I visited a specialist maker that sells robot tools through dealers. They want an air-driven deburring spindle that a robot carries along the edges of castings and that yields sideways when an edge isn't where the path expects it. Expect 500 a year.

What they need:
- 300 W and a free speed of 35,000 rpm on oiled air at 6.3 bar, using no more than 10 l/s of free air.
- Carbide burs with a 6 mm shank, up to 30 g, cutting 20 mm ahead of the chuck.
- It tilts 4 degrees to every side, and the bur must follow an edge up to 10 mm off its path either way.
- Contact force at the bur set by hand from 6 to 25 N, without opening the tool.
- Unloaded, the bur returns to within 0.2 mm of centre.
- Robot side: a DIN 1835 B side-lock shank, 20 mm by 50 mm.
- One 8 mm hose with a G1/8 fitting. Some cells bring it through the holder, others beside it. There is no second air line.
- At most 300 mm long without the bur, 85 mm across and 2.1 kg. The front 90 mm has to enter openings, so no thicker than 35 mm there.
- Fine metal chips, dust and oil mist all day. Noise below 85 dB(A).
- Dealers replace worn motor parts with hand tools, and nothing may need measuring or resetting afterwards.

The factory cost should stay near €1,200, because the dealer's margin comes on top.

They are a precision turning and grinding shop. They have no balancing machine, and the tooling money covers one simple mould. One fitter builds each tool at a bench, so loose parts must stay in view while they go together.

**Design reasoning**

**What moves, and about which point**

The tilt sets the length. To move the bur 10 mm at 4 degrees, the centre of tilt must lie at least 10 / sin 4° = 143 mm behind the cutting point. The bur cuts 20 mm ahead of the nut, so the centre sits at least 123 mm behind the nut's face.

Either the motor stays still and drives a jointed shaft, or the motor tilts too. A joint turning at 35,000 rpm wants balancing, and this shop can't balance. So the motor tilts, in one slim barrel with the spindle. The motor ends 135.5 mm behind the nut's face and I put the centre just behind it, at 144 mm. The lever to the bur is then 164 mm and the travel 164 × sin 4° = 11.4 mm.

The barrel has to hang there, carry the springs' push and stop the motor's reaction from turning it. A ball joint around its 37 mm hub has a friction radius of at least 18.5 mm. At the lightest setting needed, with 40 N of spring force and 60 N of air thrust, a friction of 0.1 makes that 0.19 N m, or 1.1 N at the bur. That is nearly a fifth of a 6 N setting, and a ball still needs a key against rotation. A gimbal on 4 mm pins has a friction radius of 2 mm, so about 0.1 N, and it holds the torque by itself. At full tilt the pins carry about 267 N, 134 N each. On a bush 4 mm by 3 mm that is 11 MPa, which suits PTFE-lined bronze. The gimbal ring and its carrier are turned from C45.

**A force that starts at once and a centre that is exact**

Springs pushing radially on the barrel give no force at the centre. A ring of small air pistons gives a steady force but needs its own regulated line, which the cell doesn't have. I press a flat ring onto a flat flange on the barrel instead. Nothing moves until the side force can lift the ring by the flange's edge, and when it lets go the two faces close flat again.

The 52 mm flange has a 1.5 mm edge radius, so the lever is 24.5 mm. For 6 to 25 N at the bur I need about 25 × 164 / 24.5 = 167 N at the top and 40 N at the bottom. Springs that gave only that could miss 25 N by their own tolerance, and friction going out would make 7.2 N of 6, so the range passes both ends. Six springs of 0.95 mm wire give 2.65 N/mm each, 15.9 N/mm together. Squeezed 1.3 to 11.3 mm they give 21 to 180 N. That is 10 mm of travel, or 6.7 turns of an M62 × 1.5 ring. The ring pushes a spring plate through three pins in the housing's rear wall, so the tool stays shut while it is set. The thread locks itself, and two lightly squeezed O-rings keep chips out.

At full tilt the springs give 207 N, with 820 MPa in wire that bears about 1,000 at rest. The coil's curvature raises the 820 to about 970, and the tilting repeats it, so the springs' fatigue life isn't shown; it has to be worked out for the chosen wire before release. All the load sits on one edge, and the thrust ring wants to cock. The moment is 207 N × 23.8 mm = 4.9 N m. Two bushes 35 mm apart take it with 141 N each, or 1.5 MPa, and at 0.1 their friction is 28 N, 14% of the spring force. A ball guide would cut that, but the cost aim rules it out, so I use oil-filled sintered bushes and accept the hysteresis. The hub is 43 mm long with 0.02 mm of play on its post: 0.02 / 43 × 164 = 0.08 mm at the bur.

The force ring and thrust ring are 6061-T6. In steel the two would add about 0.29 kg and use up the mass margin.

**Air across a moving joint**

A hose past the gimbal would push the barrel sideways. The guide post is therefore also the air pipe: a hardened 420 tube pressed into the shank, with its O-ring exactly at the tilt centre. The motor cap only rocks about it. The 11 mm bore gives 95 mm² × 0.63 MPa = 60 N of thrust, already counted on the pins. The shank has a G1/8 port in its end and one in its side, and a plug closes whichever is idle. The plug stays 0.3 mm below the shoulder, so the holder's face can land.

Exhaust leaves the barrel by eight 4 mm ports and goes forward through a sintered bronze ring. A nitrile bellows covers the joint. Its shape can't be turned, so it gets the one mould.

**Motor and spindle in one slim barrel**

300 W at half the free speed is 0.16 N m, so the stall torque is about 0.33 N m. A turbine that fits 25 mm has a rim speed of 23 m/s there against a jet of about 500 m/s. It would waste most of the air and need a governor. A vane motor suits the speed and the oiled supply. A 16.12 mm rotor, 35 mm long, runs 1.4 mm off centre in a 19 mm bore. It fills 3.2 cm³ a turn and expands it 1.7 times: 2.34 J from filling plus 1.12 J from expansion less 0.71 J of back pressure is 2.75 J a turn, or 0.44 N m before losses.

Four 1.5 mm jets in the cap meter the air. Their 7.1 mm² pass 0.2 l/s per mm² and bar: at 7.3 bar absolute and a discharge factor of 0.8, about 8.3 l/s.

The spindle runs in a matched pair of 71900 angular-contact bearings, 22.6 mm apart. With 25 N at the bur the front one carries 25 × 82 / 22.6 = 91 N. Rotor and shaft are separate, joined by a loose hexagon sleeve, so the motor comes out without touching the spindle's preload. Both are symmetric, since nothing gets balanced. The chuck is a bought ER11 collet with a mini nut.

**Making it in this shop**

At 500 a year nearly everything is turned from bar or tube, then milled or drilled in jigs. Housing and barrel are 303 for easy cutting and no rust. Shank, post and shaft are 420, hardened and ground where they seat. The cylinder is 100Cr6, the end plates and motor cap case-hardened 16MnCr5, the rotor 42CrMo4 and the vanes phenolic laminate. Both end plates start from one turned blank. Bearings, bushes, gimbal pins, washers, clamps and O-rings are bought.

The rotor's end gaps are 0.03 mm. One shim, lapped to suit, sets both. It lies in its own recess in the barrel, so it stays with the tool when the motor leaves. If the recesses differed, a shim would suit one barrel only, and a new motor would have to be measured in. So every recess is cut 0.5 mm deep within 0.005 mm, in one chucking with the face that the front plate stands on, and each shim is lapped within 0.005 mm for that depth.

The fitter builds the barrel with gimbal and carrier, then shaft, coupling, shim, motor and cap. He stands it nose down and stacks washer, thrust ring, springs and spring plate on the flange, all in view. The housing, already screwed to the shank, comes down over them and the carrier is screwed home. Collar, bellows, clamps, force ring, circlip and chuck follow.

For new vanes a dealer opens the large clamp, unscrews the carrier and then the cap, and slides the motor out.

**Check against the brief**

- Power, free speed: to be tested. There is no governor, so jet size and vane friction set the speed. I estimate that 0.05 mm on the jets moves it by 700 rpm.
- Air: 8.3 l/s worked against 10; to be tested with the jets.
- Tilt and travel: met, 4 degrees in a full cone and 11.4 mm. Beyond that the flange lands on the carrier and a collision goes straight into the robot; whether its own collision stop is enough is still to be asked of the buyer.
- Contact force: not met at both ends when the tool is held level, otherwise to be tested. The setting works out at 3.1 to 26.8 N as the bur leaves the centre, without friction. Each spring's force is held to ±1.5 N, which for all six is 1.3 N at the bur. So the top is at least 25.5 N, and the bottom at most 4.4 N, or 5.3 N with the friction going out. It has to be measured at the bur because the ring has no scale. It rises by up to 4 N at full tilt, plus whatever the bellows adds. I estimate friction adds a fifth going out and takes off a sixth coming back. Held level, the barrel's weight shifts it by about 2 N more: the bottom can be 5.3 + 2 = 7.3 N against the weight, and the top 25.5 − 2 = 23.5 N with it. The ring needs more travel at both ends, with springs to match. At the ring's light stop, below the 6 N setting, the weakest springs give 1.8 N, too little to hold a level barrel at the centre.
- Return to centre: 0.08 mm from the guide plus a few hundredths from the pins, against 0.2; to be tested.
- Shank and end port: met. Side port: not shown, because a fitting there has to stay within 14.6 mm across its corners to clear the holder's face, and a 13 mm hexagon already measures 15.0 mm. Either a slimmer fitting for the 8 mm hose is found, or the shank's boss and flat must grow. Burs: the 6 mm collet holds them, but smooth running at full speed with 30 g is to be tested.
- Length: met, 268.5 mm, or 271.5 mm with the plug in the shank's end. Width: met with the hose in the shank's end, where a circle of 74 mm holds the large clamp's ear; with the hose in the side port it depends on the fitting, which with its hose may reach 85 / 2 − 9 = 33.5 mm from its flat. Front: met, 30 mm thick for 104 mm.
- Mass: met, 1.8 kg, perhaps 5% more as made.
- Chips and dust: bellows, O-rings and a 0.3 mm nose gap blown clean by leak air; to be tested in a cell. At light settings the housing's 1.5 mm oil hole lies in front of the force ring, where dust could get in. Its outer end is therefore widened for a sintered bronze plug, 4 mm by 2.5 mm, pressed in 0.5 mm below the surface; whether that still passes oil and air after weeks of dust has to be tested.
- Noise: to be tested. The silencer costs about 0.3 bar by estimate.
- Dealer service: met on paper. Vanes take a small puller and a new ear clamp, and the shim's setting is kept. A new rotor, cylinder, front bearing or front plate shifts one end gap or both, so the four are sold only as one set with its own factory-lapped shim. The dealer lifts the old shim out with a magnet and lays in the new one. Recess and shim can each be 0.005 mm out, so a gap of 0.03 mm stays between 0.02 and 0.04 mm and nothing needs measuring.
- Cost: not costed; bought parts, machining and assembly have yet to be added up against €1,200. Plain bushes, coil springs, one mould, bar stock and bought standard parts serve it.

The weak spot I watch most is shaft whirl. I estimate 44,000 to 53,000 rpm with a 30 g bur, depending on bearing stiffness, so longer or heavier burs are out.

design.py (build123d, millimetres) builds the pieces and their assembly, and ends with product, the parts list, where each made piece names the folder of its shop programs. Its other words: bodies: what moves as one, the first standing still; joins: how the copies of a body hold; joints: a tree, each at 0 in the pose drawn; holds_by: the pair that keeps a setting, or hand, or load; flexible: thin and springy; stops: copies that meet at the end of a range; followers: pushed along until they touch; springs: their two ends; order: each copy with the way it comes from, and how far; show: about six seconds of the product at work; stands: false if it is held, hung or bolted down; mounted: what a wall, door or bench holds; set: formed after fitting; slings: cloth or cord fast to two bodies; yearly: how many are made in a year; spec: the ratings, loads, sizes and flows of such a product; drives: what moves each axis; tools: tool points with their payload. Part 1 of 2:

FILE: design.py
"""Deflecting air deburring spindle: 300 W, 35,000 rpm, tilt 4 degrees each way, 6 to 25 N at the bur."""
from collections import namedtuple
from math import cos, radians, sin, sqrt, tan

from build123d import *


# Names in _Z are stations along the axis, from the face of the collet nut toward the shank.
# Names in _TURN are angles about the axis, from the side port (-y) toward +x.

# Ratings
TILT = 4
FREE_RPM = 35000
AIR_BAR = 6.3
CONTACT_FORCE = 25
STALL_TORQUE = 0.33  # twice the torque of 300 W at half the free speed
BUR_REACH = 20  # cutting point ahead of the nut

# Fits
SLIP = 0.03  # play of a located piece, off its diameter
PRESS = 0.03
DOWEL_PRESS = 0.02  # reamed under size
JOURNAL_PRESS = 0.005  # k5
BEARING_SLIP = 0.005  # H6
GLIDE = 0.02  # play of a hardened pin or post in its bushes

# Collet and mini nut: ER11, DIN 6499
COLLET_D, COLLET_L, COLLET_BORE, COLLET_GAUGE, COLLET_TAPER = 11.5, 18, 6, 11, 8
COLLET_HEAD, COLLET_GROOVE_D, COLLET_CONE_Z = 2.5, 9.5, 4.5
NUT_D, NUT_L, NUT_FLAT_L, NUT_TURN = 16, 12, 5, 4
ER_THREAD = (13, 0.75)
SPANNER = 14

# Spindle shaft and its bearings. With a 30 g bur it first whirls at 53,000 rpm (40 N/um a bearing; 44,000 at half of that).
SHAFT_D, SHAFT_WAIST_D, SHAFT_TURN = 16, 15.6, -26
SHAFT_Z, SHAFT_COLLAR_Z, FLAT_Z, FLAT_L = 6.3, 15.7, 19.5, 10
TAPER_END_Z, BUR_ROOM_D, BUR_ROOM_Z = 20, 6.5, 31
MAIN_BEARING = (10, 22, 6)  # 71900, a matched back-to-back set with its preload ground in
MAIN_BEARING_Z, MAIN_JOURNAL_D = 36.4, MAIN_BEARING[0] + JOURNAL_PRESS
SPACER_D, SPACER_BORE, OUTER_SPACER_BORE, SPACER_L = 13, 10.02, 19.2, 16.6  # ground together to one length, which keeps the set's preload
BACK_BEARING_Z = MAIN_BEARING_Z + MAIN_BEARING[2] + SPACER_L
LOCK_NUT_Z = BACK_BEARING_Z + MAIN_BEARING[2]
LOCK_THREAD, LOCK_NUT = (10, 0.75), (16, 5)  # across flats, height
HEX, HEX_PLAY, HEX_D, HEX_L = 5, 0.15, 5.5, 5.5
SHAFT_HEX_Z = LOCK_NUT_Z + LOCK_NUT[1]
COUPLING_D, COUPLING_L = 9, 11
MAIN_WAVE = (21.8, 16.5, 0.3, 1.6)  # outside, bore, strip, fitted height; 2.8 high when free, it holds the set on its shoulder with 60 N

# Nose cap and barrel
NOSE_Z, NOSE_CONE_Z, NOSE_TIP_D, NOSE_CONE_D, NOSE_GAP = 31.5, 34.3, 18.5, 29.3, 0.3
NOSE_THREAD, NOSE_FLOOR_Z = (26, 0.75), MAIN_BEARING_Z - MAIN_WAVE[3]
BARREL_D, BARREL_Z, BARREL_STEP_D = 30, 40.5, 32.6  # the step clears the minor diameter of the collar's thread by 0.3
BARREL_HUB_D, NUT_ROOM_D, BARREL_WEB_D, BARREL_WEB_L = 37, 19.6, 14.5, 2
BARREL_SPANNER, BARREL_FLAT_L = 34, 7  # flats behind the collar, to hold it against the motor cap
BARREL_THREAD = (34, 1)  # for the bellows collar
PORT_D, PORT_Z, PORTS, GALLERY_D, GALLERY_Z, GALLERY_L = 4, 111.5, 8, 28, 106.5, 16  # exhaust

# Vane motor; its angles run clockwise from the sealing line at +y, seen from the shank.
# It fills 3.2 cm3 a turn and expands it 1.7 times: 0.44 N m before losses. It has no governor: the jets in the motor cap meter its air.
MOTOR_D, MOTOR_Z, PLATE_L, PLATE_WEB = 25, 81.5, 9.5, 2.2
CYLINDER_BORE, CYLINDER_L, OFFSET = 19, 35, 1.4
MOTOR_SLIP, SEAL_GAP, END_GAP, VANE_PLAY = 0.02, 0.04, 0.03, 0.15
CYLINDER_Z = MOTOR_Z + PLATE_L
REAR_PLATE_Z = CYLINDER_Z + CYLINDER_L
ROTOR_D = CYLINDER_BORE - 2 * OFFSET - 2 * SEAL_GAP
# The bearings' inner rings are pressed on, and their outer rings slide in the plates: 4 to 19 um of the C3 clearance is left.
# A wave spring pushes the rear outer ring, and so the rotor, forward until the front outer ring stands on a shim in the barrel's web.
ROTOR_BEARING, ROTOR_NECK_D, PLATE_HOLE_D = (6, 17, 6), 7.5, 7.8  # 606
SHIM = (11, 16.95, 1)  # as lapped to set END_GAP; it lies outside the bearing, which stays on the rotor
SHIM_STOCK = 1.3  # as bought: the bearing's axial play and its width under size both ask for a thicker shim
SHIM_SEAT_D, SHIM_Z, SHIM_LEAD_IN = 17.2, MOTOR_Z - 0.5, 0.2  # a recess centres the shim until the front plate comes over it; its depth is held within 0.005, so that a new motor set brings its own shim
ROTOR_WAVE = (16.8, 12, 0.2, 1)  # 2 high when free, 40 N
PLATE_SEAT_D = ROTOR_BEARING[1] + BEARING_SLIP
ROTOR_JOURNAL_D = ROTOR_BEARING[0] + JOURNAL_PRESS
ROTOR_Z = SHAFT_HEX_Z + HEX_L + 0.5
ROTOR_MID_Z = CYLINDER_Z + CYLINDER_L / 2
VANES, VANE_T, VANE_H, VANE_END_H = 4, 1.2, 5.8, 3.2
VANE_L = CYLINDER_L - VANE_PLAY
SLOT_W, SLOT_ROOT, SLOT_SAW_D, SLOT_RUN = 1.3, 2.1, 63, 11
INLET_R, INLET_W, INLET_ARC = 11.6, 4, (28, 50)  # a notch in the rear plate's rim, past the bearing
KIDNEY_R, KIDNEY_W, KIDNEY_DEEP = 10, 3, 1.2  # widens the notch at the running face
SCALLOP_R, SCALLOP_W, SCALLOP_L, SCALLOP_ARC = 9.6, 4, 10, (32, 46)
STARTER_R, STARTER_W, STARTER_DEEP, STARTER_ARC = 5.4, 1.5, 0.8, (39, 110)  # air under the vanes
STARTER_FEED = ((KIDNEY_R, 24), (STARTER_R, STARTER_ARC[0]))  # radius, angle: it runs aslant, so that a vane's end can't drop into it
VENT_ENDS = ((3, 240), (8.3, 275))  # radius, angle: a groove from the rear bearing's room to the exhaust side
EXHAUST_W, EXHAUST_X, EXHAUST_PITCH, EXHAUSTS = 3, -6.8, 6, 3
MOTOR_PIN, MOTOR_PIN_R, MOTOR_PIN_AT = (1.2, 6), 10.4, -15  # they clock the plates; their centres lie over 1.5 d from every hardened edge

# Tilt joint: a gimbal on four hardened pins in PTFE-lined bushes, which also takes the motor's reaction
PIVOT_Z, GIMBAL_D, GIMBAL_L, GIMBAL_GAP = 144, 48, 10, 0.6
TRUNNION, GIMBAL_BUSH, BUSH_SEAT_L = (4, 8), (4, 5.5, 3), 3.3  # the pins' ends locate each ring on the seats' floors
CARRIER_D, CARRIER_Z, CARRIER_END_Z, CARRIER_MOUTH, CARRIER_FLANGE_L = 58, 128, 150, 45, 6
CARRIER_THREAD, CARRIER_HOLE, CARRIER_PCD = (60, 1), (4, 3), 52
CAP_THREAD, CAP_SEAL_D, CAP_HOLE_D, CAP_PCD = (27, 1), 27.4, 3, 32
CAP_Z = REAR_PLATE_Z + PLATE_L
CAP_NOSE_D, CAP_NOSE_L, CAP_WEB = 19.6, 6, 1.2  # the nose clamps the motor and shuts the rear bearing off from the supply
FEEDS, FEED_D, FEED_Z = 4, 1.5, 139  # metering jets that lead the air round the nose; their size sets the free speed and the air use
CAP_WELL_D, CAP_WELL_Z = 20.6, 149  # room for the thrust ring's hub
FLANGE_D, FLANGE_EDGE, FLANGE_R, FLANGE_TOP_Z = 52, 0.2, 1.5, 155  # the rounded edge lifts the thrust ring
# The flange's lower edge lands on the carrier's end at full tilt.
FLANGE_Z = round(PIVOT_Z + (CARRIER_END_Z - PIVOT_Z + (FLANGE_D / 2 - FLANGE_EDGE) * sin(radians(TILT))) / cos(radians(TILT)), 2)
BARREL_END_Z = FLANGE_Z - 0.5

# Bellows, its collar and the silencer
COLLAR_Z, COLLAR_RIM_D, COLLAR_D = 104.8, 45.6, 43
COLLAR_THREAD_Z, COLLAR_END_Z, COLLAR_HOLE, COLLAR_HOLE_Z = 115, 122, (3, 2), 118.5
LIP_T = 0.5  # the collar's rim, rolled over the silencer, holds it against the exhaust
SILENCER_D, SILENCER_Z, SILENCER_L = 41, COLLAR_Z + LIP_T, 2  # loose-sintered, 42% voids: 0.3 bar at 8.3 l/s, which costs the motor 0.03 N m
PLENUM_D, SILENCER_PLAY = 40, 0.3
CUFF_Z, SMALL_CUFF_D, LARGE_CUFF_D = 107, 45.4, 67.9
SEAM_W, SEAM_H, SEAM_TURN = 0.3, 0.15, 45  # the mould's parting line
CLAMP_W, CLAMP_T, CLAMP_BITE, EAR_W, EAR_H = 7, 0.6, 0.25, 9, 2.3
BEAD_W, BEAD_H = 3, 0.6  # inside the large cuff, in a groove of the housing
SMALL_CLAMP_Z, LARGE_CLAMP_Z, SMALL_CLAMP_TURN, LARGE_CLAMP_TURN = 107.5, 128.8, 78, 84

# Housing
BODY_D, NECK_D, BAND_Z, NECK_Z = 70, 63, 136.7, 154
OIL_HOLE_D, OIL_HOLE_Z, OIL_HOLE_TURN = 1.5, 161.5, 21  # it also vents the housing
OIL_PLUG, OIL_PLUG_DEEP = (4, 2.5), 0.5  # a porous plug below the surface keeps dust out of the oil hole
OIL_SEAT_R = NECK_D / 2 - OIL_PLUG_DEEP - OIL_PLUG[1]
HOUSING_Z, CUFF_SEAT_D, CHAMBER_D, WALL_Z, HOUSING_END_Z = 127.5, 65, 55, 180, 184
WIPER_Z, RING_THREAD_Z, RING_THREAD = 165.5, 170, (62, 1.5)
CORD, CORD_GROOVE_W = 1.5, 2.15  # all O-rings
CAP_RING_D, PLUG_RING_D, POST_RING_D = 25, 9.5, 8.5  # their bores
WIPER_GLAND = 1.4  # the force ring's two greased O-rings only wipe, and are squeezed 7%: they keep its setting, and a hand turns it with 1 to 2 N m

# Force ring and centring springs: 15.9 N/mm in all, 21 to 180 N, which is 3.1 to 26.8 N at the bur as it leaves the centre.
# Each spring's force is held within 1.5 N, so that 6 and 25 N both stay in reach.
# At a friction of 0.1 in guide, flange and pins, the force is a fifth higher going out and a sixth lower coming back.
RING_Z, RING_END_Z, KNURL_Z, RING_BORE = 161.5, 198.5, 181, 63.3
KNURL_TEETH, KNURL_DEEP, KNURL_HELIX = 180, 0.35, 45  # diamond, 1.2 pitch
RING_NUT_Z, RING_WALL_Z, RING_TRAVEL = 178, 192, 10
RING_DOWN = RING_Z - NECK_Z
RING_UP = RING_TRAVEL - RING_DOWN
WIPER_D, REAR_WIPER_Z = RING_BORE - 2 * WIPER_GLAND, (RING_WALL_Z + RING_END_Z - CORD_GROOVE_W) / 2
WASHER = (35, 52, 1)  # AS 3552, the hard face of the thrust ring
WASHER_TOP_Z = FLANGE_TOP_Z + WASHER[2]
THRUST_D, THRUST_WEB = 54.4, 1
# The thrust ring's long hub slides on the air post; it can cock by GLIDE / HUB_L, which is 0.08 at the bur.
HUB_D, HUB_Z, HUB_L, GUIDE_BUSH = 18, 150, 43, (12, 15, 8)  # the bushes are sized in line after pressing
SPRINGS, SPRING_PCD, SPRING_D, SPRING_WIRE, SPRING_COILS, SPRING_FREE = 6, 43, 9, 0.95, 6, 22.3
POCKET_D, POCKET_L, SPIGOT_D, SPIGOT_L, SPRING_LEAD_IN = 9.3, 5, 6.7, 2.5, 0.4
SPRING_PLATE_D, SPRING_PLATE_BORE, SPRING_PLATE_T = 54, 34.6, 1.8
SPRING_Z = WASHER_TOP_Z + THRUST_WEB
SPRING_PLATE_TOP_Z = WALL_Z - RING_UP - 0.2
SPRING_TOP_Z = SPRING_PLATE_TOP_Z - SPRING_PLATE_T
PUSH_PINS, PUSH_PIN_D, PUSH_PLAY, PUSH_TENON_D, PUSH_TENON_L = 3, 5, 0.2, 3, 4

# Shank: DIN 1835 B side-lock, 20 h6 x 50, flat 11 wide and 18.2 across, its middle 25 from the end
SHANK_D, SHANK_Z, SHANK_L, WELDON_W, WELDON_H, WELDON_E = 20, 218.5, 50, 11, 18.2, 25
SHANK_END_Z = SHANK_Z + SHANK_L
WELDON_Z = SHANK_END_Z - WELDON_E
BOSS_D, PLUG_D, PLUG_T, PLUG_SEAT_Y = 23, 14, 3, -9
PLUG_FLAT_L = PLUG_D + 0.6
PLUG_Z = SHANK_Z - PLUG_FLAT_L / 2  # the holder's face lands on the shoulder, clear of the plug
AIR_THREAD, AIR_TAP_DRILL, AIR_BORE = (9.728, 0.907), 8.8, 6  # G1/8, ISO 228
END_PORT_L, SIDE_PORT_L, PLUG_THREAD_L = 8, 6.5, 5
FOOT_D, FOOT_Z = 35, 183  # the foot is piloted in a recess of the housing
HUB_ROOM_D, HUB_ROOM_Z = 19, 195.5
SCREWS, SCREW, SCREW_PCD, SCREW_TAP_L, SCREW_HOLE_L, FOOT_PIN = 4, (4, 12), 27, 10.5, 13, (3, 8)
SCREW_FREE_L = 3  # the tapped holes begin as clearance holes: each screw stretches over 6 and engages 6
CIRCLIP_T, CIRCLIP_GROOVE, CIRCLIP_LAND = 1.5, (33, 1.6), 3  # DIN 471, 35 x 1.5
CIRCLIP_Z = RING_END_Z + RING_UP
FOOT_END_Z = CIRCLIP_Z + CIRCLIP_GROOVE[1] + CIRCLIP_LAND

# Air post: a rigid tube in the shank. Its O-ring lies at the gimbal's centre, so the motor cap only rocks about it.
POST_D, POST_END_Z = GUIDE_BUSH[0], 205
SWIVEL_D, HEAD_PLAY, HEAD_L = 11, 0.5, 3  # the cap's bore, and the post's head in it
HEAD_LEAD_IN, POST_NECK_D, POST_NECK_L = 1, 9.9, 2  # before and behind the head, where the bore swings in at full tilt

# A turned piece: its origin is at station "zero"; both contours run from the front to the rear.
P = namedtuple("P", "d z c r", defaults=(0, 0))  # corner: diameter, station, chamfer, radius
Groove = namedtuple("Groove", "d z w inside", defaults=(False,))  # floor diameter, front flank, width
Thread = namedtuple("Thread", "d pitch z0 z1 inside", defaults=(False,))
Turned = namedtuple("Turned", "zero outside inside grooves threads", defaults=((), ()))


def drill_point(d, angle=140):
    return d / 2 / tan(radians(angle / 2))


def relief(thread, z, w, inside=False):
    """The groove in which a thread (diameter, pitch) ends."""
    return Groove(thread[0] + 0.3 if inside else round(thread[0] - 1.4 * thread[1], 1), z, w, inside)


def taper_d(z):
    """Diameter of the ER11 seat at a station."""
    return COLLET_GAUGE - 2 * (z - SHAFT_Z) * tan(radians(COLLET_TAPER))


def clock(r, angle):
    """A point of the motor, clockwise from its sealing line."""
    return r * sin(radians(angle)), r * cos(radians(angle))


def circle(pcd, count, first=0):
    return [(pcd / 2 * cos(radians(first + k * 360 / count)), pcd / 2 * sin(radians(first + k * 360 / count))) for k in range(count)]


def broken(before, corner, after):
    """The points (radius, station) of a corner: itself, the ends of its chamfer, or the ends and middle of its radius."""
    a, p, b = (Vector(q.d / 2, q.z) for q in (before, corner, after))
    if not (corner.c or corner.r):
        return [(p.X, p.Y)]
    u, v = (a - p).normalized(), (b - p).normalized()
    half = radians(u.get_angle(v)) / 2
    back = corner.c or corner.r / tan(half)
    middle = [p + (u + v).normalized() * corner.r * (1 / sin(half) - 1)] if corner.r else []
    return [(q.X, q.Y) for q in (p + u * back, *middle, p + v * back)]


def half_section(piece):
    """The sketch that a turned piece is revolved from, with its chamfers, radii and grooves."""
    rows = [*piece.outside, *piece.inside[::-1]]
    corners = [[(r, z - piece.zero) for r, z in broken(rows[k - 1], row, rows[(k + 1) % len(rows)])] for k, row in enumerate(rows)]
    with BuildSketch(Plane.XZ) as sketch:
        with BuildLine():
            for last, corner in zip(corners[-1:] + corners, corners):
                Line(last[-1], corner[0])
                if len(corner) > 1:
                    (Line if len(corner) == 2 else ThreePointArc)(*corner)
        make_face()
        for g in piece.grooves:
            with Locations((g.d / 2, g.z - piece.zero)):
                Rectangle(BODY_D, g.w, align=(Align.MAX if g.inside else Align.MIN, Align.MIN), mode=Mode.SUBTRACT)
    return sketch.sketch


def ring(zero, d, bore, length, edge=0, bore_edge=0):
    return Turned(zero, [P(d, zero, edge), P(d, zero + length, edge)], [P(bore, zero, bore_edge), P(bore, zero + length, bore_edge)])


def blind_hole(d, depth, angle=140):
    """A drilled hole from z = 0 toward -z, with the drill's point."""
    return revolve_alone(Turned(0, [P(d, -depth), P(d, 0)], [P(0, -depth - drill_point(d, angle)), P(0, 0)]))


def revolve_alone(piece):
    with BuildPart() as body:
        revolve(half_section(piece), Axis.Z)
    return body.part


def radial(turn, r, z):
    """A plane at radius r whose normal points outward."""
    out = Vector(sin(radians(turn)), -cos(radians(turn)), 0)
    return Plane(out * r + Vector(0, 0, z), x_dir=(0, 0, 1), z_dir=out)


def arc_slot(r, arc, width):
    with BuildSketch() as sketch:
        SlotArc(Edge.make_three_point_arc(*(clock(r, a) for a in (arc[0], sum(arc) / 2, arc[1]))), width)
    return sketch.sketch


UP = (Align.CENTER, Align.CENTER, Align.MIN)
DOWN = (Align.CENTER, Align.CENTER, Align.MAX)
FRONT = Plane.XY.rotated((180, 0, 0))  # a piece's front face, looking out
SCREW_AT = circle(SCREW_PCD, SCREWS, 45)
FOOT_PIN_AT = (SCREW_PCD / 2, 0)
SPRING_AT = circle(SPRING_PCD, SPRINGS)
PUSH_PIN_AT = circle(SPRING_PCD, PUSH_PINS)
MOTOR_PIN_XY = clock(MOTOR_PIN_R, MOTOR_PIN_AT)

# ---------------------------------------------------------------- fixed pieces

END_HOLE_Z = SHANK_END_Z - END_PORT_L - 3
SHANK = Turned(
    FOOT_Z,
    [P(FOOT_D - SLIP, FOOT_Z, 0.3), P(FOOT_D - SLIP, FOOT_END_Z, 0.4), P(BOSS_D, FOOT_END_Z), P(BOSS_D, SHANK_Z, 0.6), P(SHANK_D, SHANK_Z), P(SHANK_D, SHANK_END_Z, 1)],
    [P(HUB_ROOM_D, FOOT_Z, 0.4), P(HUB_ROOM_D, HUB_ROOM_Z), P(POST_D, HUB_ROOM_Z, 0.4), P(POST_D, POST_END_Z),
     P(AIR_BORE, POST_END_Z), P(AIR_BORE, END_HOLE_Z - drill_point(AIR_TAP_DRILL - AIR_BORE)), P(AIR_TAP_DRILL, END_HOLE_Z),
     P(AIR_TAP_DRILL, SHANK_END_Z - END_PORT_L), P(AIR_THREAD[0], SHANK_END_Z - END_PORT_L), P(AIR_THREAD[0], SHANK_END_Z)],
    [Groove(CIRCLIP_GROOVE[0], CIRCLIP_Z, CIRCLIP_GROOVE[1])],
    [Thread(*AIR_THREAD, SHANK_END_Z - END_PORT_L, SHANK_END_Z, True)])
SIDE_HOLE_L, FOOT_PIN_HOLE_L, M4_DRILL, M4_CLEAR = 9, 5.5, 3.3, 4.5


def make_shank():
    flat_y, flank = SHANK_D / 2 - WELDON_H, SHANK_D - WELDON_H
    with BuildPart() as shank:
        revolve(half_section(SHANK), Axis.Z)
        with BuildSketch(Plane.YZ):  # side-lock flat with 45 degree flanks
            with Locations((flat_y - flank, WELDON_Z - SHANK.zero)):
                Trapezoid(WELDON_W + 4 * flank, 2 * flank, 45, rotation=-90)
        extrude(amount=SHANK_D, both=True, mode=Mode.SUBTRACT)
        with Locations(radial(0, -PLUG_SEAT_Y, PLUG_Z - SHANK.zero)):  # side port G1/8, on a flat for the plug's seal
            Box(PLUG_FLAT_L, FOOT_D, FOOT_D, align=UP, mode=Mode.SUBTRACT)
            Cylinder(AIR_THREAD[0] / 2, SIDE_PORT_L, align=DOWN, mode=Mode.SUBTRACT)
            add(blind_hole(AIR_TAP_DRILL, SIDE_HOLE_L), mode=Mode.SUBTRACT)
        for x, y in SCREW_AT:
            with Locations(Pos(x, y) * FRONT.location):
                Cylinder(M4_CLEAR / 2, SCREW_FREE_L, align=DOWN, mode=Mode.SUBTRACT)
                Cylinder(SCREW[0] / 2, SCREW_TAP_L, align=DOWN, mode=Mode.SUBTRACT)
                add(blind_hole(M4_DRILL, SCREW_HOLE_L), mode=Mode.SUBTRACT)
        with Locations(Pos(*FOOT_PIN_AT) * FRONT.location):
            add(blind_hole(FOOT_PIN[0] - DOWEL_PRESS, FOOT_PIN_HOLE_L), mode=Mode.SUBTRACT)
    return shank.part


HEAD_D, HEAD_Z, POST_NECK_Z = SWIVEL_D - HEAD_PLAY, PIVOT_Z - HEAD_L / 2 - HEAD_LEAD_IN, PIVOT_Z + HEAD_L / 2
POST_RING_Z = PIVOT_Z - CORD_GROOVE_W / 2
POST = Turned(
    HEAD_Z,
    [P(HEAD_D, HEAD_Z, HEAD_LEAD_IN), P(HEAD_D, POST_NECK_Z + POST_NECK_L), P(POST_D - GLIDE, HUB_Z - 0.5), P(POST_D - GLIDE, HUB_ROOM_Z),
     P(POST_D + DOWEL_PRESS, HUB_ROOM_Z), P(POST_D + DOWEL_PRESS, POST_END_Z, 0.5)],
    [P(AIR_BORE, HEAD_Z), P(AIR_BORE, POST_END_Z)],
    [Groove(POST_RING_D, POST_RING_Z, CORD_GROOVE_W), Groove(POST_NECK_D, POST_NECK_Z, POST_NECK_L)])


def make_air_post():
    with BuildPart() as post:
        revolve(half_section(POST), Axis.Z)
    return post.part


CARRIER_PILOT_Z = CARRIER_Z + CARRIER_FLANGE_L + 0.5
BEAD_D, BEAD_Z = CUFF_SEAT_D - 2 * BEAD_H, LARGE_CLAMP_Z + 1
HOUSING = Turned(
    HOUSING_Z,
    [P(CUFF_SEAT_D, HOUSING_Z, 0.8), P(CUFF_SEAT_D, BAND_Z), P(BODY_D, BAND_Z, 0.4), P(BODY_D, NECK_Z, 0.3), P(NECK_D, NECK_Z),
     P(NECK_D, RING_THREAD_Z, 0.3), P(RING_THREAD[0], RING_THREAD_Z), P(RING_THREAD[0], HOUSING_END_Z - 0.5), P(RING_THREAD[0] - 1.8, HOUSING_END_Z)],  # 30 degree lead-in
    [P(CARRIER_THREAD[0], HOUSING_Z, 0.3), P(CARRIER_THREAD[0], CARRIER_PILOT_Z), P(CARRIER_D, CARRIER_PILOT_Z, 0.3), P(CARRIER_D, CARRIER_END_Z),
     P(CHAMBER_D, CARRIER_END_Z, 0.4), P(CHAMBER_D, WALL_Z), P(HUB_ROOM_D, WALL_Z), P(HUB_ROOM_D, FOOT_Z), P(FOOT_D, FOOT_Z), P(FOOT_D, HOUSING_END_Z, 0.3)],
    [Groove(BEAD_D, BEAD_Z, BEAD_W), Groove(WIPER_D, WIPER_Z, CORD_GROOVE_W), relief(RING_THREAD, RING_THREAD_Z, 3), relief(CARRIER_THREAD, CARRIER_PILOT_Z - 2, 2, True)],
    [Thread(*RING_THREAD, RING_THREAD_Z + 3, HOUSING_END_Z), Thread(*CARRIER_THREAD, HOUSING_Z, CARRIER_PILOT_Z - 2, True)])
FOOT_PIN_CLEAR = FOOT_PIN[0] + 0.1


def make_housing():
    with BuildPart() as housing:
        revolve(half_section(HOUSING), Axis.Z)
        with BuildSketch(Plane.XY.offset(WALL_Z - HOUSING_Z)):
            with Locations(*SCREW_AT):
                Circle(M4_CLEAR / 2)
            with Locations(*PUSH_PIN_AT):
                Circle(PUSH_PIN_D / 2)
            with Locations(FOOT_PIN_AT):
                Circle(FOOT_PIN_CLEAR / 2)
        extrude(amount=HOUSING_END_Z - WALL_Z, mode=Mode.SUBTRACT)
        with Locations(radial(OIL_HOLE_TURN, 0, OIL_HOLE_Z - HOUSING_Z)):
            Cylinder(OIL_HOLE_D / 2, BODY_D, align=UP, mode=Mode.SUBTRACT)
        with Locations(radial(OIL_HOLE_TURN, OIL_SEAT_R, OIL_HOLE_Z - HOUSING_Z)):
            Cylinder((OIL_PLUG[0] - PRESS) / 2, BODY_D, align=UP, mode=Mode.SUBTRACT)
    return housing.part


CARRIER_BORE, CARRIER_THREAD_END_Z = GIMBAL_D + 2 * GIMBAL_GAP, CARRIER_Z + CARRIER_FLANGE_L - 1
CARRIER = Turned(
    CARRIER_Z,
    [P(CARRIER_THREAD[0], CARRIER_Z, 0.6), P(CARRIER_THREAD[0], CARRIER_THREAD_END_Z, 0.6), P(CARRIER_D - 2 * SLIP, CARRIER_THREAD_END_Z), P(CARRIER_D - 2 * SLIP, CARRIER_END_Z, 0.4)],
    [P(CARRIER_MOUTH, CARRIER_Z, 0.5), P(CARRIER_MOUTH, CARRIER_Z + CARRIER_FLANGE_L, 0.5), P(CARRIER_BORE, CARRIER_Z + CARRIER_FLANGE_L, r=0.5), P(CARRIER_BORE, CARRIER_END_Z, 0.3)],
    threads=[Thread(*CARRIER_THREAD, CARRIER_Z, CARRIER_THREAD_END_Z)])
CARRIER_HOLE_AT = circle(CARRIER_PCD, 4, 45)
OUTER_TURNS, INNER_TURNS, TRUNNION_HOLE_D = (0, 180), (90, 270), TRUNNION[0] - DOWEL_PRESS


def make_gimbal_carrier():
    with BuildPart() as carrier:
        revolve(half_section(CARRIER), Axis.Z)
        with Locations(*(radial(turn, 0, PIVOT_Z - CARRIER_Z) for turn in OUTER_TURNS)):
            Cylinder(TRUNNION_HOLE_D / 2, CARRIER_D, align=UP, mode=Mode.SUBTRACT)
        with Locations(*(Pos(x, y) * FRONT.location for x, y in CARRIER_HOLE_AT)):  # for a face spanner
            add(blind_hole(*CARRIER_HOLE, 118), mode=Mode.SUBTRACT)
    return carrier.part


BELLOWS = Turned(
    CUFF_Z,
    [P(SMALL_CUFF_D, CUFF_Z), P(SMALL_CUFF_D, 114.7, r=0.5), P(64, 118, r=3), P(67.4, 120.4, r=0.9), P(52, 122.6, r=0.5),
     P(66.6, 125, r=1), P(LARGE_CUFF_D, 128.4), P(LARGE_CUFF_D, BAND_Z - 0.4)],
    [P(COLLAR_D, CUFF_Z), P(COLLAR_D, 115.5, r=1), P(65.6, 119.6, r=0.5), P(44.6, 122.5, r=1.6), P(CUFF_SEAT_D, 126, r=0.8),
     P(CUFF_SEAT_D, BEAD_Z), P(BEAD_D, BEAD_Z + 0.2), P(BEAD_D, BEAD_Z + BEAD_W - 0.2), P(CUFF_SEAT_D, BEAD_Z + BEAD_W), P(CUFF_SEAT_D, BAND_Z - 0.4)])
BELLOWS_ROOM = Turned(CUFF_Z, BELLOWS.inside, [P(0, CUFF_Z), P(0, BELLOWS.inside[-1].z)])


def make_bellows():
    with BuildPart() as bellows:
        revolve(half_section(BELLOWS), Axis.Z)
        with BuildSketch(Plane.XZ.rotated((0, 0, 90))) as seam:  # the parting line, on both sides between the clamps
            add(Plane.XZ.to_local_coords(half_section(BELLOWS)))
            offset(amount=SEAM_H)
            add(Plane.XZ.to_local_coords(half_section(BELLOWS_ROOM)), mode=Mode.SUBTRACT)
            with Locations((0, SMALL_CLAMP_Z + CLAMP_W + 0.5 - CUFF_Z)):
                Rectangle(BODY_D, LARGE_CLAMP_Z - SMALL_CLAMP_Z - CLAMP_W - 1, align=(Align.MIN, Align.MIN), mode=Mode.INTERSECT)
            mirror(about=Plane.YZ)
        extrude(seam.sketch, SEAM_W / 2, both=True)
    return bellows.part


# ---------------------------------------------------------------- force setting

FORCE_RING = Turned(
    RING_Z,
    [P(BODY_D, RING_Z, 2), P(BODY_D, RING_END_Z, 0.5)],
    [P(RING_BORE, RING_Z, 0.5), P(RING_BORE, RING_NUT_Z), P(RING_THREAD[0], RING_NUT_Z, 0.3), P(RING_THREAD[0], RING_WALL_Z),
     P(FOOT_D + 0.3, RING_WALL_Z, 0.4), P(FOOT_D + 0.3, RING_END_Z, 0.4)],
    [relief(RING_THREAD, RING_WALL_Z - 2.5, 2.5, True), Groove(FOOT_D - SLIP + 2 * WIPER_GLAND, REAR_WIPER_Z, CORD_GROOVE_W, True)],
    [Thread(*RING_THREAD, RING_NUT_Z, RING_WALL_Z - 2.5, True)])


def make_force_ring():
    with BuildPart() as force_ring:  # the knurl, from KNURL_Z to the rear edge, is drawn plain like the threads
        revolve(half_section(FORCE_RING), Axis.Z)
    return force_ring.part


PUSH_PIN_L = RING_WALL_Z - SPRING_PLATE_TOP_Z
PUSH_PIN = Turned(
    0,
    [P(PUSH_TENON_D + PRESS, -PUSH_TENON_L, 0.3), P(PUSH_TENON_D + PRESS, 0), P(PUSH_PIN_D - PUSH_PLAY, 0), P(PUSH_PIN_D - PUSH_PLAY, PUSH_PIN_L, 0.5)],
    [P(0, -PUSH_TENON_L), P(0, PUSH_PIN_L)])


def make_push_pin():
    with BuildPart() as pin:
        revolve(half_section(PUSH_PIN), Axis.Z)
    return pin.part


SPRING_PLATE = ring(SPRING_TOP_Z, SPRING_PLATE_D, SPRING_PLATE_BORE, SPRING_PLATE_T)


def make_spring_plate():
    with BuildPart() as plate:
        revolve(half_section(SPRING_PLATE), Axis.Z)
        with Locations(*SPRING_AT):
            Cylinder(SPIGOT_D / 2, SPIGOT_L, align=DOWN)
        chamfer(plate.edges().group_by(Axis.Z)[0], SPRING_LEAD_IN)
        with Locations(*((x, y, SPRING_PLATE_T) for x, y in PUSH_PIN_AT)):
            CounterSinkHole(PUSH_TENON_D / 2, PUSH_TENON_D / 2 + 0.3, counter_sink_angle=90)
    return plate.part


THRUST_TOP_Z, HUB_END_Z, WASHER_PILOT = SPRING_Z + POCKET_L, HUB_Z + HUB_L, (WASHER[0] - 0.1, FLANGE_TOP_Z + 0.2)
THRUST_RING = Turned(
    HUB_Z,
    [P(HUB_D, HUB_Z, 0.3), P(HUB_D, WASHER_PILOT[1], r=0.5), P(*WASHER_PILOT, 0.3), P(WASHER_PILOT[0], WASHER_TOP_Z), P(THRUST_D, WASHER_TOP_Z, 0.3),
     P(THRUST_D, THRUST_TOP_Z, 0.2), P(HUB_D, THRUST_TOP_Z, r=2), P(HUB_D, HUB_END_Z, 0.4)],
    [P(GUIDE_BUSH[1], HUB_Z, 0.3), P(GUIDE_BUSH[1], HUB_END_Z, 0.3)])


def make_thrust_ring():
    with BuildPart() as thrust_ring:
        revolve(half_section(THRUST_RING), Axis.Z)
        with Locations(*((x, y, THRUST_TOP_Z - HUB_Z) for x, y in SPRING_AT)):
            CounterSinkHole(POCKET_D / 2, POCKET_D / 2 + SPRING_LEAD_IN, POCKET_L, 90)
    return thrust_ring.part


SPRING_L = SPRING_TOP_Z - SPRING_Z


def make_centring_spring():
    with BuildPart() as spring:
        revolve(half_section(ring(0, SPRING_D, SPRING_D - 2 * SPRING_WIRE, SPRING_L)), Axis.Z)
    return spring.part


# ---------------------------------------------------------------- tilting pieces

GIMBAL = ring(PIVOT_Z - GIMBAL_L / 2, GIMBAL_D, BARREL_HUB_D + 2 * GIMBAL_GAP, GIMBAL_L, 0.5, 0.5)
OUTER_FLOOR_R, INNER_FLOOR_R = GIMBAL_D / 2 - BUSH_SEAT_L, BARREL_HUB_D / 2 - BUSH_SEAT_L


def make_gimbal_ring():
    with BuildPart() as gimbal:
        revolve(half_section(GIMBAL), Axis.Z)
        with Locations(*(radial(turn, OUTER_FLOOR_R, GIMBAL_L / 2) for turn in OUTER_TURNS)):
            Cylinder(GIMBAL_BUSH[1] / 2, GIMBAL_D, align=UP, mode=Mode.SUBTRACT)
        with Locations(*(radial(turn, 0, GIMBAL_L / 2) for turn in INNER_TURNS)):
            Cylinder(TRUNNION_HOLE_D / 2, GIMBAL_D, align=UP, mode=Mode.SUBTRACT)
    return gimbal.part


CAP_THREAD_Z = CAP_Z + CAP_NOSE_L
CAP_RELIEF_Z, CAP_SEAL_Z = CAP_THREAD_Z - 2.5, CAP_THREAD_Z + 5.5
BARREL_TIP_Z, BARREL_WEB_Z, NOSE_RELIEF_W = NOSE_FLOOR_Z + 0.4, MOTOR_Z - BARREL_WEB_L, 1.1
BARREL = Turned(
    BARREL_TIP_Z,
    [P(NOSE_THREAD[0], BARREL_TIP_Z, 0.5), P(NOSE_THREAD[0], BARREL_Z), P(BARREL_D, BARREL_Z, 0.2), P(BARREL_D, COLLAR_Z - 0.3, r=0.8), P(BARREL_STEP_D, COLLAR_Z - 0.3, 0.3),
     P(BARREL_STEP_D, COLLAR_THREAD_Z), P(BARREL_THREAD[0], COLLAR_THREAD_Z + 0.7), P(BARREL_THREAD[0], COLLAR_END_Z), P(BARREL_HUB_D, COLLAR_END_Z, 0.3), P(BARREL_HUB_D, BARREL_END_Z, 0.5)],
    [P(MAIN_BEARING[1], BARREL_TIP_Z, 0.3), P(MAIN_BEARING[1], LOCK_NUT_Z), P(NUT_ROOM_D, LOCK_NUT_Z), P(NUT_ROOM_D, BARREL_WEB_Z), P(BARREL_WEB_D, BARREL_WEB_Z),
     P(BARREL_WEB_D, SHIM_Z), P(SHIM_SEAT_D, SHIM_Z), P(SHIM_SEAT_D, MOTOR_Z, SHIM_LEAD_IN), P(MOTOR_D, MOTOR_Z), P(MOTOR_D, CAP_RELIEF_Z, 0.3), P(CAP_THREAD[0], CAP_RELIEF_Z),
     P(CAP_THREAD[0], CAP_SEAL_Z - 0.2), P(CAP_SEAL_D, CAP_SEAL_Z), P(CAP_SEAL_D, BARREL_END_Z, 0.5)],
    [relief(NOSE_THREAD, BARREL_Z - NOSE_RELIEF_W, NOSE_RELIEF_W), relief(BARREL_THREAD, COLLAR_END_Z - 1.6, 1.6), relief(CAP_THREAD, CAP_RELIEF_Z, 2, True),
     Groove(GALLERY_D, GALLERY_Z, GALLERY_L, True)],
    [Thread(*NOSE_THREAD, BARREL_TIP_Z, BARREL_Z - NOSE_RELIEF_W), Thread(*BARREL_THREAD, COLLAR_THREAD_Z, COLLAR_END_Z - 1.6), Thread(*CAP_THREAD, CAP_RELIEF_Z + 2, CAP_SEAL_Z, True)])


def make_barrel():
    with BuildPart() as barrel:
        revolve(half_section(BARREL), Axis.Z)
        with Locations(*(radial((k + 0.5) * 360 / PORTS, MOTOR_D / 2, PORT_Z - BARREL.zero) for k in range(PORTS))):
            Cylinder(PORT_D / 2, BARREL_D, align=UP, mode=Mode.SUBTRACT)
        with Locations(*(radial(turn, INNER_FLOOR_R, PIVOT_Z - BARREL.zero) for turn in INNER_TURNS)):
            Cylinder(GIMBAL_BUSH[1] / 2, BARREL_D, align=UP, mode=Mode.SUBTRACT)
        with Locations(*(radial(turn, BARREL_SPANNER / 2, COLLAR_END_Z + BARREL_FLAT_L / 2 - BARREL.zero) for turn in INNER_TURNS)):
            Box(BARREL_FLAT_L, BARREL_D, BARREL_D, align=UP, mode=Mode.SUBTRACT)
    return barrel.part


NOSE = Turned(
    NOSE_Z,
    [P(NOSE_TIP_D, NOSE_Z), P(NOSE_CONE_D, NOSE_CONE_Z, r=0.8), P(BARREL_D, BARREL_Z, 0.2)],
    [P(SHAFT_D + 2 * NOSE_GAP, NOSE_Z, 0.2), P(SHAFT_D + 2 * NOSE_GAP, NOSE_FLOOR_Z), P(NOSE_THREAD[0], NOSE_FLOOR_Z), P(NOSE_THREAD[0], BARREL_Z, 0.2)],
    [relief(NOSE_THREAD, NOSE_FLOOR_Z, NOSE_RELIEF_W, True)],
    [Thread(*NOSE_THREAD, NOSE_FLOOR_Z + NOSE_RELIEF_W, BARREL_Z, True)])


def make_nose_cap():
    with BuildPart() as nose:
        revolve(half_section(NOSE), Axis.Z)
    return nose.part


COLLAR = Turned(
    COLLAR_Z,
    [P(COLLAR_RIM_D - 2.4, COLLAR_Z), P(COLLAR_RIM_D, CUFF_Z - 0.5), P(COLLAR_RIM_D, CUFF_Z), P(COLLAR_D, CUFF_Z), P(COLLAR_D, COLLAR_END_Z, 1)],
    [P(PLENUM_D, COLLAR_Z, r=0.3), P(PLENUM_D, SILENCER_Z), P(SILENCER_D, SILENCER_Z), P(SILENCER_D, SILENCER_Z + SILENCER_L), P(PLENUM_D, SILENCER_Z + SILENCER_L),
     P(PLENUM_D, COLLAR_THREAD_Z), P(BARREL_THREAD[0], COLLAR_THREAD_Z, 0.2), P(BARREL_THREAD[0], COLLAR_END_Z, 0.3)],
    threads=[Thread(*BARREL_THREAD, COLLAR_THREAD_Z, COLLAR_END_Z, True)])


def make_bellows_collar():
    with BuildPart() as collar:
        revolve(half_section(COLLAR), Axis.Z)
        with Locations(*(radial(turn, COLLAR_D / 2, COLLAR_HOLE_Z - COLLAR_Z) for turn in (90, 270))):  # for a hook spanner
            add(blind_hole(*COLLAR_HOLE, 118), mode=Mode.SUBTRACT)
    return collar.part


CAP_RING_Z = CAP_SEAL_Z + 1.3
CAP = Turned(
    CAP_Z,
    [P(CAP_NOSE_D, CAP_Z), P(CAP_NOSE_D, CAP_THREAD_Z, r=0.5), P(CAP_THREAD[0], CAP_THREAD_Z, 0.6), P(CAP_THREAD[0], CAP_SEAL_Z + 0.3),
     P(CAP_SEAL_D - 0.1, CAP_SEAL_Z + 0.3), P(CAP_SEAL_D - 0.1, FLANGE_Z), P(FLANGE_D, FLANGE_Z, FLANGE_EDGE), P(FLANGE_D, FLANGE_TOP_Z, r=FLANGE_R)],
    [P(0, CAP_Z), P(0, CAP_Z + CAP_WEB), P(SWIVEL_D, CAP_Z + CAP_WEB), P(SWIVEL_D, CAP_WELL_Z - 2.5), P(SWIVEL_D + 2.4, CAP_WELL_Z),  # 25 degree lead-in for the O-ring
     P(CAP_WELL_D, CAP_WELL_Z, r=0.5), P(CAP_WELL_D, FLANGE_TOP_Z, 0.4)],
    [relief(CAP_THREAD, CAP_SEAL_Z - 1, 1.3), Groove(CAP_RING_D, CAP_RING_Z, CORD_GROOVE_W)],
    [Thread(*CAP_THREAD, CAP_THREAD_Z, CAP_SEAL_Z - 1)])
CAP_HOLE_AT = circle(CAP_PCD, 2)


def make_motor_cap():
    with BuildPart() as cap:
        revolve(half_section(CAP), Axis.Z)
        with Locations(*(radial(k * 360 / FEEDS, SWIVEL_D / 4, FEED_Z - CAP_Z) for k in range(FEEDS))):
            Cylinder(FEED_D / 2, CAP_NOSE_D, align=UP, mode=Mode.SUBTRACT)
        with Locations(*((x, y, FLANGE_Z - CAP_Z) for x, y in CAP_HOLE_AT)):  # for a face spanner
            Cylinder(CAP_HOLE_D / 2, FLANGE_TOP_Z - FLANGE_Z, align=UP, mode=Mode.SUBTRACT)
    return cap.part


CYLINDER = ring(CYLINDER_Z, MOTOR_D - MOTOR_SLIP, 0, CYLINDER_L, 0.3)
EXHAUST_AT = [GALLERY_Z + GALLERY_L / 2 - CYLINDER_Z + (k - (EXHAUSTS - 1) / 2) * EXHAUST_PITCH for k in range(EXHAUSTS)]
MOTOR_PIN_HOLE_L = MOTOR_PIN[1] / 2 + 1


def make_cylinder():
    with BuildPart() as cylinder:
        revolve(half_section(CYLINDER), Axis.Z)
        with Locations((0, -OFFSET)):
            Cylinder(CYLINDER_BORE / 2, CYLINDER_L, align=UP, mode=Mode.SUBTRACT)
        extrude(Pos(0, 0, CYLINDER_L) * arc_slot(SCALLOP_R, SCALLOP_ARC, SCALLOP_W), SCALLOP_L, dir=(0, 0, -1), mode=Mode.SUBTRACT)
        with Locations(*((EXHAUST_X, 0, z) for z in EXHAUST_AT)):
            Box(MOTOR_D, MOTOR_D, EXHAUST_W, align=(Align.MAX, Align.CENTER, Align.CENTER), mode=Mode.SUBTRACT)
        with Locations(Pos(*MOTOR_PIN_XY, CYLINDER_L), Pos(*MOTOR_PIN_XY) * FRONT.location):
            add(blind_hole(MOTOR_PIN[0], MOTOR_PIN_HOLE_L), mode=Mode.SUBTRACT)
    return cylinder.part


END_PLATE = Turned(  # origin on the face that the rotor runs against, bearing toward +z
    0,
    [P(MOTOR_D - MOTOR_SLIP, 0, 0.3), P(MOTOR_D - MOTOR_SLIP, PLATE_L, 0.3)],
    [P(PLATE_HOLE_D, 0), P(PLATE_HOLE_D, PLATE_WEB), P(PLATE_SEAT_D, PLATE_WEB), P(PLATE_SEAT_D, PLATE_L, 0.3)])
PLATE_PIN_D = MOTOR_PIN[0] + 0.2
FRONT_PLATE_PIN_XY = (-MOTOR_PIN_XY[0], MOTOR_PIN_XY[1])


def make_front_plate():
    with BuildPart() as plate:
        revolve(half_section(END_PLATE), Axis.Z)
        with Locations(Pos(*FRONT_PLATE_PIN_XY) * FRONT.location):
            add(blind_hole(PLATE_PIN_D, MOTOR_PIN_HOLE_L, 118), mode=Mode.SUBTRACT)
    return plate.part


def make_rear_plate():
    with BuildPart() as plate:
        revolve(half_section(END_PLATE), Axis.Z)
        with Locations(Pos(*MOTOR_PIN_XY) * FRONT.location):
            add(blind_hole(PLATE_PIN_D, MOTOR_PIN_HOLE_L), mode=Mode.SUBTRACT)
        extrude(arc_slot(INLET_R, INLET_ARC, INLET_W), PLATE_L, dir=(0, 0, 1), mode=Mode.SUBTRACT)
        extrude(arc_slot(KIDNEY_R, INLET_ARC, KIDNEY_W), KIDNEY_DEEP, dir=(0, 0, 1), mode=Mode.SUBTRACT)
        with BuildSketch():  # starting groove, fed from the inlet, and the vent
            add(arc_slot(STARTER_R, STARTER_ARC, STARTER_W))
            for ends in (STARTER_FEED, VENT_ENDS):
                SlotArc(Edge.make_line(*(clock(*end) for end in ends)), STARTER_W)
        extrude(amount=STARTER_DEEP, mode=Mode.SUBTRACT)
    return plate.part


# ---------------------------------------------------------------- turning pieces

ROTOR_FACES = (CYLINDER_Z + END_GAP, REAR_PLATE_Z - END_GAP)
ROTOR_SHOULDERS = (SHIM_Z + SHIM[2] + ROTOR_BEARING[2], CAP_Z - ROTOR_WAVE[3] - ROTOR_BEARING[2])
ROTOR_END_Z = ROTOR_SHOULDERS[1] + ROTOR_BEARING[2]
ROTOR = Turned(
    ROTOR_MID_Z,
    [P(HEX_D, ROTOR_Z, 0.3), P(HEX_D, ROTOR_Z + HEX_L), P(ROTOR_JOURNAL_D, ROTOR_Z + HEX_L + 0.3), P(ROTOR_JOURNAL_D, ROTOR_SHOULDERS[0]),
     P(ROTOR_NECK_D, ROTOR_SHOULDERS[0]), P(ROTOR_NECK_D, ROTOR_FACES[0]), P(ROTOR_D, ROTOR_FACES[0]), P(ROTOR_D, ROTOR_FACES[1]),
     P(ROTOR_NECK_D, ROTOR_FACES[1]), P(ROTOR_NECK_D, ROTOR_SHOULDERS[1]), P(ROTOR_JOURNAL_D, ROTOR_SHOULDERS[1]), P(ROTOR_JOURNAL_D, ROTOR_END_Z, 0.3)],
    [P(0, ROTOR_Z), P(0, ROTOR_END_Z)])


def hex_waste():
    """What the mill takes off a round end to leave the drive hexagon."""
    with BuildSketch() as sketch:
        Circle(HEX_D)
        RegularPolygon((HEX - HEX_PLAY) / 2, 6, major_radius=False, mode=Mode.SUBTRACT)
    return sketch.sketch


def make_rotor():
    with BuildPart() as rotor:
        revolve(half_section(ROTOR), Axis.Z)
        for k in range(VANES):  # the saw leaves each slot shallower at its ends
            with BuildSketch(Plane.XZ.rotated((0, 0, k * 360 / VANES))):
                with Locations((SLOT_ROOT + SLOT_SAW_D / 2, 0)):
                    SlotCenterToCenter(SLOT_RUN, SLOT_SAW_D, rotation=90)
            extrude(amount=SLOT_W / 2, both=True, mode=Mode.SUBTRACT)
        extrude(Pos(0, 0, ROTOR_Z - ROTOR.zero) * hex_waste(), HEX_L, dir=(0, 0, 1), mode=Mode.SUBTRACT)
    return rotor.part


VANE_HEEL_R = (((VANE_L - SLOT_RUN) / 2) ** 2 + (VANE_H - VANE_END_H) ** 2) / (2 * (VANE_H - VANE_END_H))


def make_vane():
    with BuildPart() as vane:  # flat in XY; the edge that runs on the bore is y = 0; starting air gets under the rounded heels
        with BuildSketch():
            with BuildLine():
                Polyline((-VANE_L / 2, -VANE_END_H), (-VANE_L / 2, 0), (VANE_L / 2, 0), (VANE_L / 2, -VANE_END_H))
                RadiusArc((VANE_L / 2, -VANE_END_H), (SLOT_RUN / 2, -VANE_H), VANE_HEEL_R)
                Line((SLOT_RUN / 2, -VANE_H), (-SLOT_RUN / 2, -VANE_H))
                RadiusArc((-SLOT_RUN / 2, -VANE_H), (-VANE_L / 2, -VANE_END_H), VANE_HEEL_R)
            make_face()
        extrude(amount=VANE_T / 2, both=True)
    return vane.part


def vane_way(k):
    return Vector(1, 0, 0).rotate(Axis.Z, SHAFT_TURN + k * 360 / VANES)


def vane_tip(way):
    """Radius at which a vane that points that way touches the cylinder."""
    return -OFFSET * way.Y + sqrt((CYLINDER_BORE / 2) ** 2 - (abs(OFFSET * way.X) + VANE_T / 2) ** 2)


def vane_place(k):
    way = vane_way(k)
    return Plane(way * vane_tip(way) + Vector(0, 0, ROTOR_MID_Z), x_dir=(0, 0, 1), z_dir=Vector(0, 0, 1).cross(way)).location

COUPLING = ring(SHAFT_HEX_Z + 0.25, COUPLING_D, HEX, COUPLING_L, 0.3, 0.5)


def make_coupling():
    with BuildPart() as coupling:
        revolve(half_section(COUPLING), Axis.Z)
        with BuildSketch():
            RegularPolygon(HEX / 2, 6, major_radius=False)
        extrude(amount=COUPLING_L, mode=Mode.SUBTRACT)
    return coupling.part


SHAFT_END_Z = SHAFT_HEX_Z + HEX_L
SHAFT = Turned(
    SHAFT_Z,
    [P(ER_THREAD[0], SHAFT_Z, 0.5), P(ER_THREAD[0], SHAFT_COLLAR_Z), P(SHAFT_D, SHAFT_COLLAR_Z, 0.4), P(SHAFT_D, FLAT_Z), P(SHAFT_WAIST_D, FLAT_Z),
     P(SHAFT_WAIST_D, FLAT_Z + FLAT_L), P(SHAFT_D, FLAT_Z + FLAT_L), P(SHAFT_D, MAIN_BEARING_Z - 2, 0.4), P(SPACER_D, MAIN_BEARING_Z - 2, r=0.6),
     P(SPACER_D, MAIN_BEARING_Z, 0.2), P(MAIN_JOURNAL_D, MAIN_BEARING_Z), P(MAIN_JOURNAL_D, LOCK_NUT_Z), P(LOCK_THREAD[0], LOCK_NUT_Z),
     P(LOCK_THREAD[0], SHAFT_HEX_Z, 0.5), P(HEX_D, SHAFT_HEX_Z), P(HEX_D, SHAFT_END_Z, 0.3)],
    [P(COLLET_GAUGE, SHAFT_Z), P(taper_d(TAPER_END_Z), TAPER_END_Z), P(BUR_ROOM_D, TAPER_END_Z), P(BUR_ROOM_D, BUR_ROOM_Z),
     P(0, BUR_ROOM_Z + drill_point(BUR_ROOM_D)), P(0, SHAFT_END_Z)],
    [relief(ER_THREAD, SHAFT_COLLAR_Z - 1.3, 1.3), relief(LOCK_THREAD, LOCK_NUT_Z - 0.8, 1.3)],
    [Thread(*ER_THREAD, SHAFT_Z, SHAFT_COLLAR_Z - 1.3), Thread(*LOCK_THREAD, LOCK_NUT_Z + 0.5, SHAFT_HEX_Z)])


def make_spindle_shaft():
    with BuildPart() as shaft:
        revolve(half_section(SHAFT), Axis.Z)
        with Locations(*(radial(turn, SPANNER / 2, FLAT_Z + FLAT_L / 2 - SHAFT_Z) for turn in (0, 180))):
            Box(FLAT_L, SHAFT_D, SHAFT_D, align=UP, mode=Mode.SUBTRACT)
        extrude(Pos(0, 0, SHAFT_HEX_Z - SHAFT_Z) * hex_waste(), HEX_L, dir=(0, 0, 1), mode=Mode.SUBTRACT)
    return shaft.part


SPACER = ring(MAIN_BEARING_Z + MAIN_BEARING[2], SPACER_D, SPACER_BORE, SPACER_L, 0.2, 0.2)


def make_inner_spacer():
    with BuildPart() as spacer:
        revolve(half_section(SPACER), Axis.Z)
    return spacer.part


OUTER_SPACER = ring(SPACER.zero, MAIN_BEARING[1] - 0.1, OUTER_SPACER_BORE, SPACER_L, 0.2, 0.2)


def make_outer_spacer():
    with BuildPart() as spacer:
        revolve(half_section(OUTER_SPACER), Axis.Z)
    return spacer.part


# ---------------------------------------------------------------- bought pieces

def make_inner_ring(bore, d, width):
    with BuildPart() as inner:
        revolve(half_section(ring(0, bore + 0.32 * (d - bore), bore, width, 0, 0.3)), Axis.Z)
    return inner.part


def make_outer_ring(bore, d, width):
    with BuildPart() as outer:  # with the balls and shields
        revolve(half_section(ring(0, d, bore + 0.32 * (d - bore) + 0.2, width, 0.3)), Axis.Z)
        with Locations((0, 0, 0), (0, 0, width)):
            Cylinder((d - 0.26 * (d - bore)) / 2, 0.6, mode=Mode.SUBTRACT)
    return outer.part


def make_collet():
    tail_d = taper_d(COLLET_L)
    body = Turned(0, [P(COLLET_D - 2 * COLLET_HEAD * tan(radians(30)), 0), P(COLLET_D, COLLET_HEAD), P(COLLET_GROOVE_D, COLLET_HEAD), P(COLLET_GROOVE_D, COLLET_CONE_Z),
                      P(taper_d(COLLET_CONE_Z), COLLET_CONE_Z), P(tail_d, COLLET_L)], [P(COLLET_BORE, 0, 0.2), P(COLLET_BORE, COLLET_L)])
    with BuildPart() as collet:
        revolve(half_section(body), Axis.Z)
        for z, first in ((-3, 0), (3, 45)):  # slits from both ends
            with Locations((0, 0, z)), PolarLocations(COLLET_D / 2, 4, first):
                Box(COLLET_D - 2, 0.3, COLLET_L, align=UP, mode=Mode.SUBTRACT)
    return collet.part


def make_collet_nut():
    mouth = COLLET_D - 2 * COLLET_HEAD * tan(radians(30))
    body = Turned(0, [P(NUT_D, 0, 1), P(NUT_D, NUT_L, 0.4)],
                  [P(mouth, 0), P(COLLET_D + 0.3, COLLET_HEAD + 0.26), P(COLLET_D - 0.7, COLLET_HEAD + 0.26), P(COLLET_D - 0.7, COLLET_HEAD + 0.9),
                   P(ER_THREAD[0], COLLET_CONE_Z), P(ER_THREAD[0], NUT_L, 0.3)])
    with BuildPart() as nut:
        revolve(half_section(body), Axis.Z)
        with Locations(*(radial(turn, SPANNER / 2, 0) for turn in (0, 180))):
            Box(2 * NUT_FLAT_L, NUT_D, NUT_D, align=UP, mode=Mode.SUBTRACT)
    return nut.part


def make_lock_nut():
    across, height = LOCK_NUT
    with BuildPart() as nut:
        with BuildSketch():
            RegularPolygon(across / 2, 6, major_radius=False)
        extrude(amount=height)
        revolve(half_section(ring(0, across / cos(radians(30)), LOCK_THREAD[0], height, 1.1)), Axis.Z, mode=Mode.INTERSECT)
    return nut.part


def make_wave_spring(d, bore, strip, height):
    rise = (height - strip) / 2 + 0.1  # drawn 0.1 into each face that it presses
    inner, outer = (Edge.make_spline([(*clock(size / 2, a), rise * cos(radians(3 * a)) + (height - strip) / 2) for a in range(0, 360, 15)], periodic=True) for size in (bore, d))
    with BuildPart() as spring:
        add(Solid.extrude(Face.make_surface_from_curves(inner, outer), (0, 0, strip)))
    return spring.part


def make_silencer():
    with BuildPart() as silencer:  # the exhaust passes through its pores
        revolve(half_section(ring(0, SILENCER_D + PRESS, BARREL_STEP_D + SILENCER_PLAY, SILENCER_L)), Axis.Z)
    return silencer.part


def make_bush(bore, d, length):
    with BuildPart() as bush:  # sold over size for an H7 seat
        revolve(half_section(ring(0, d + PRESS, bore, length, 0.3, 0.1)), Axis.Z)
    return bush.part
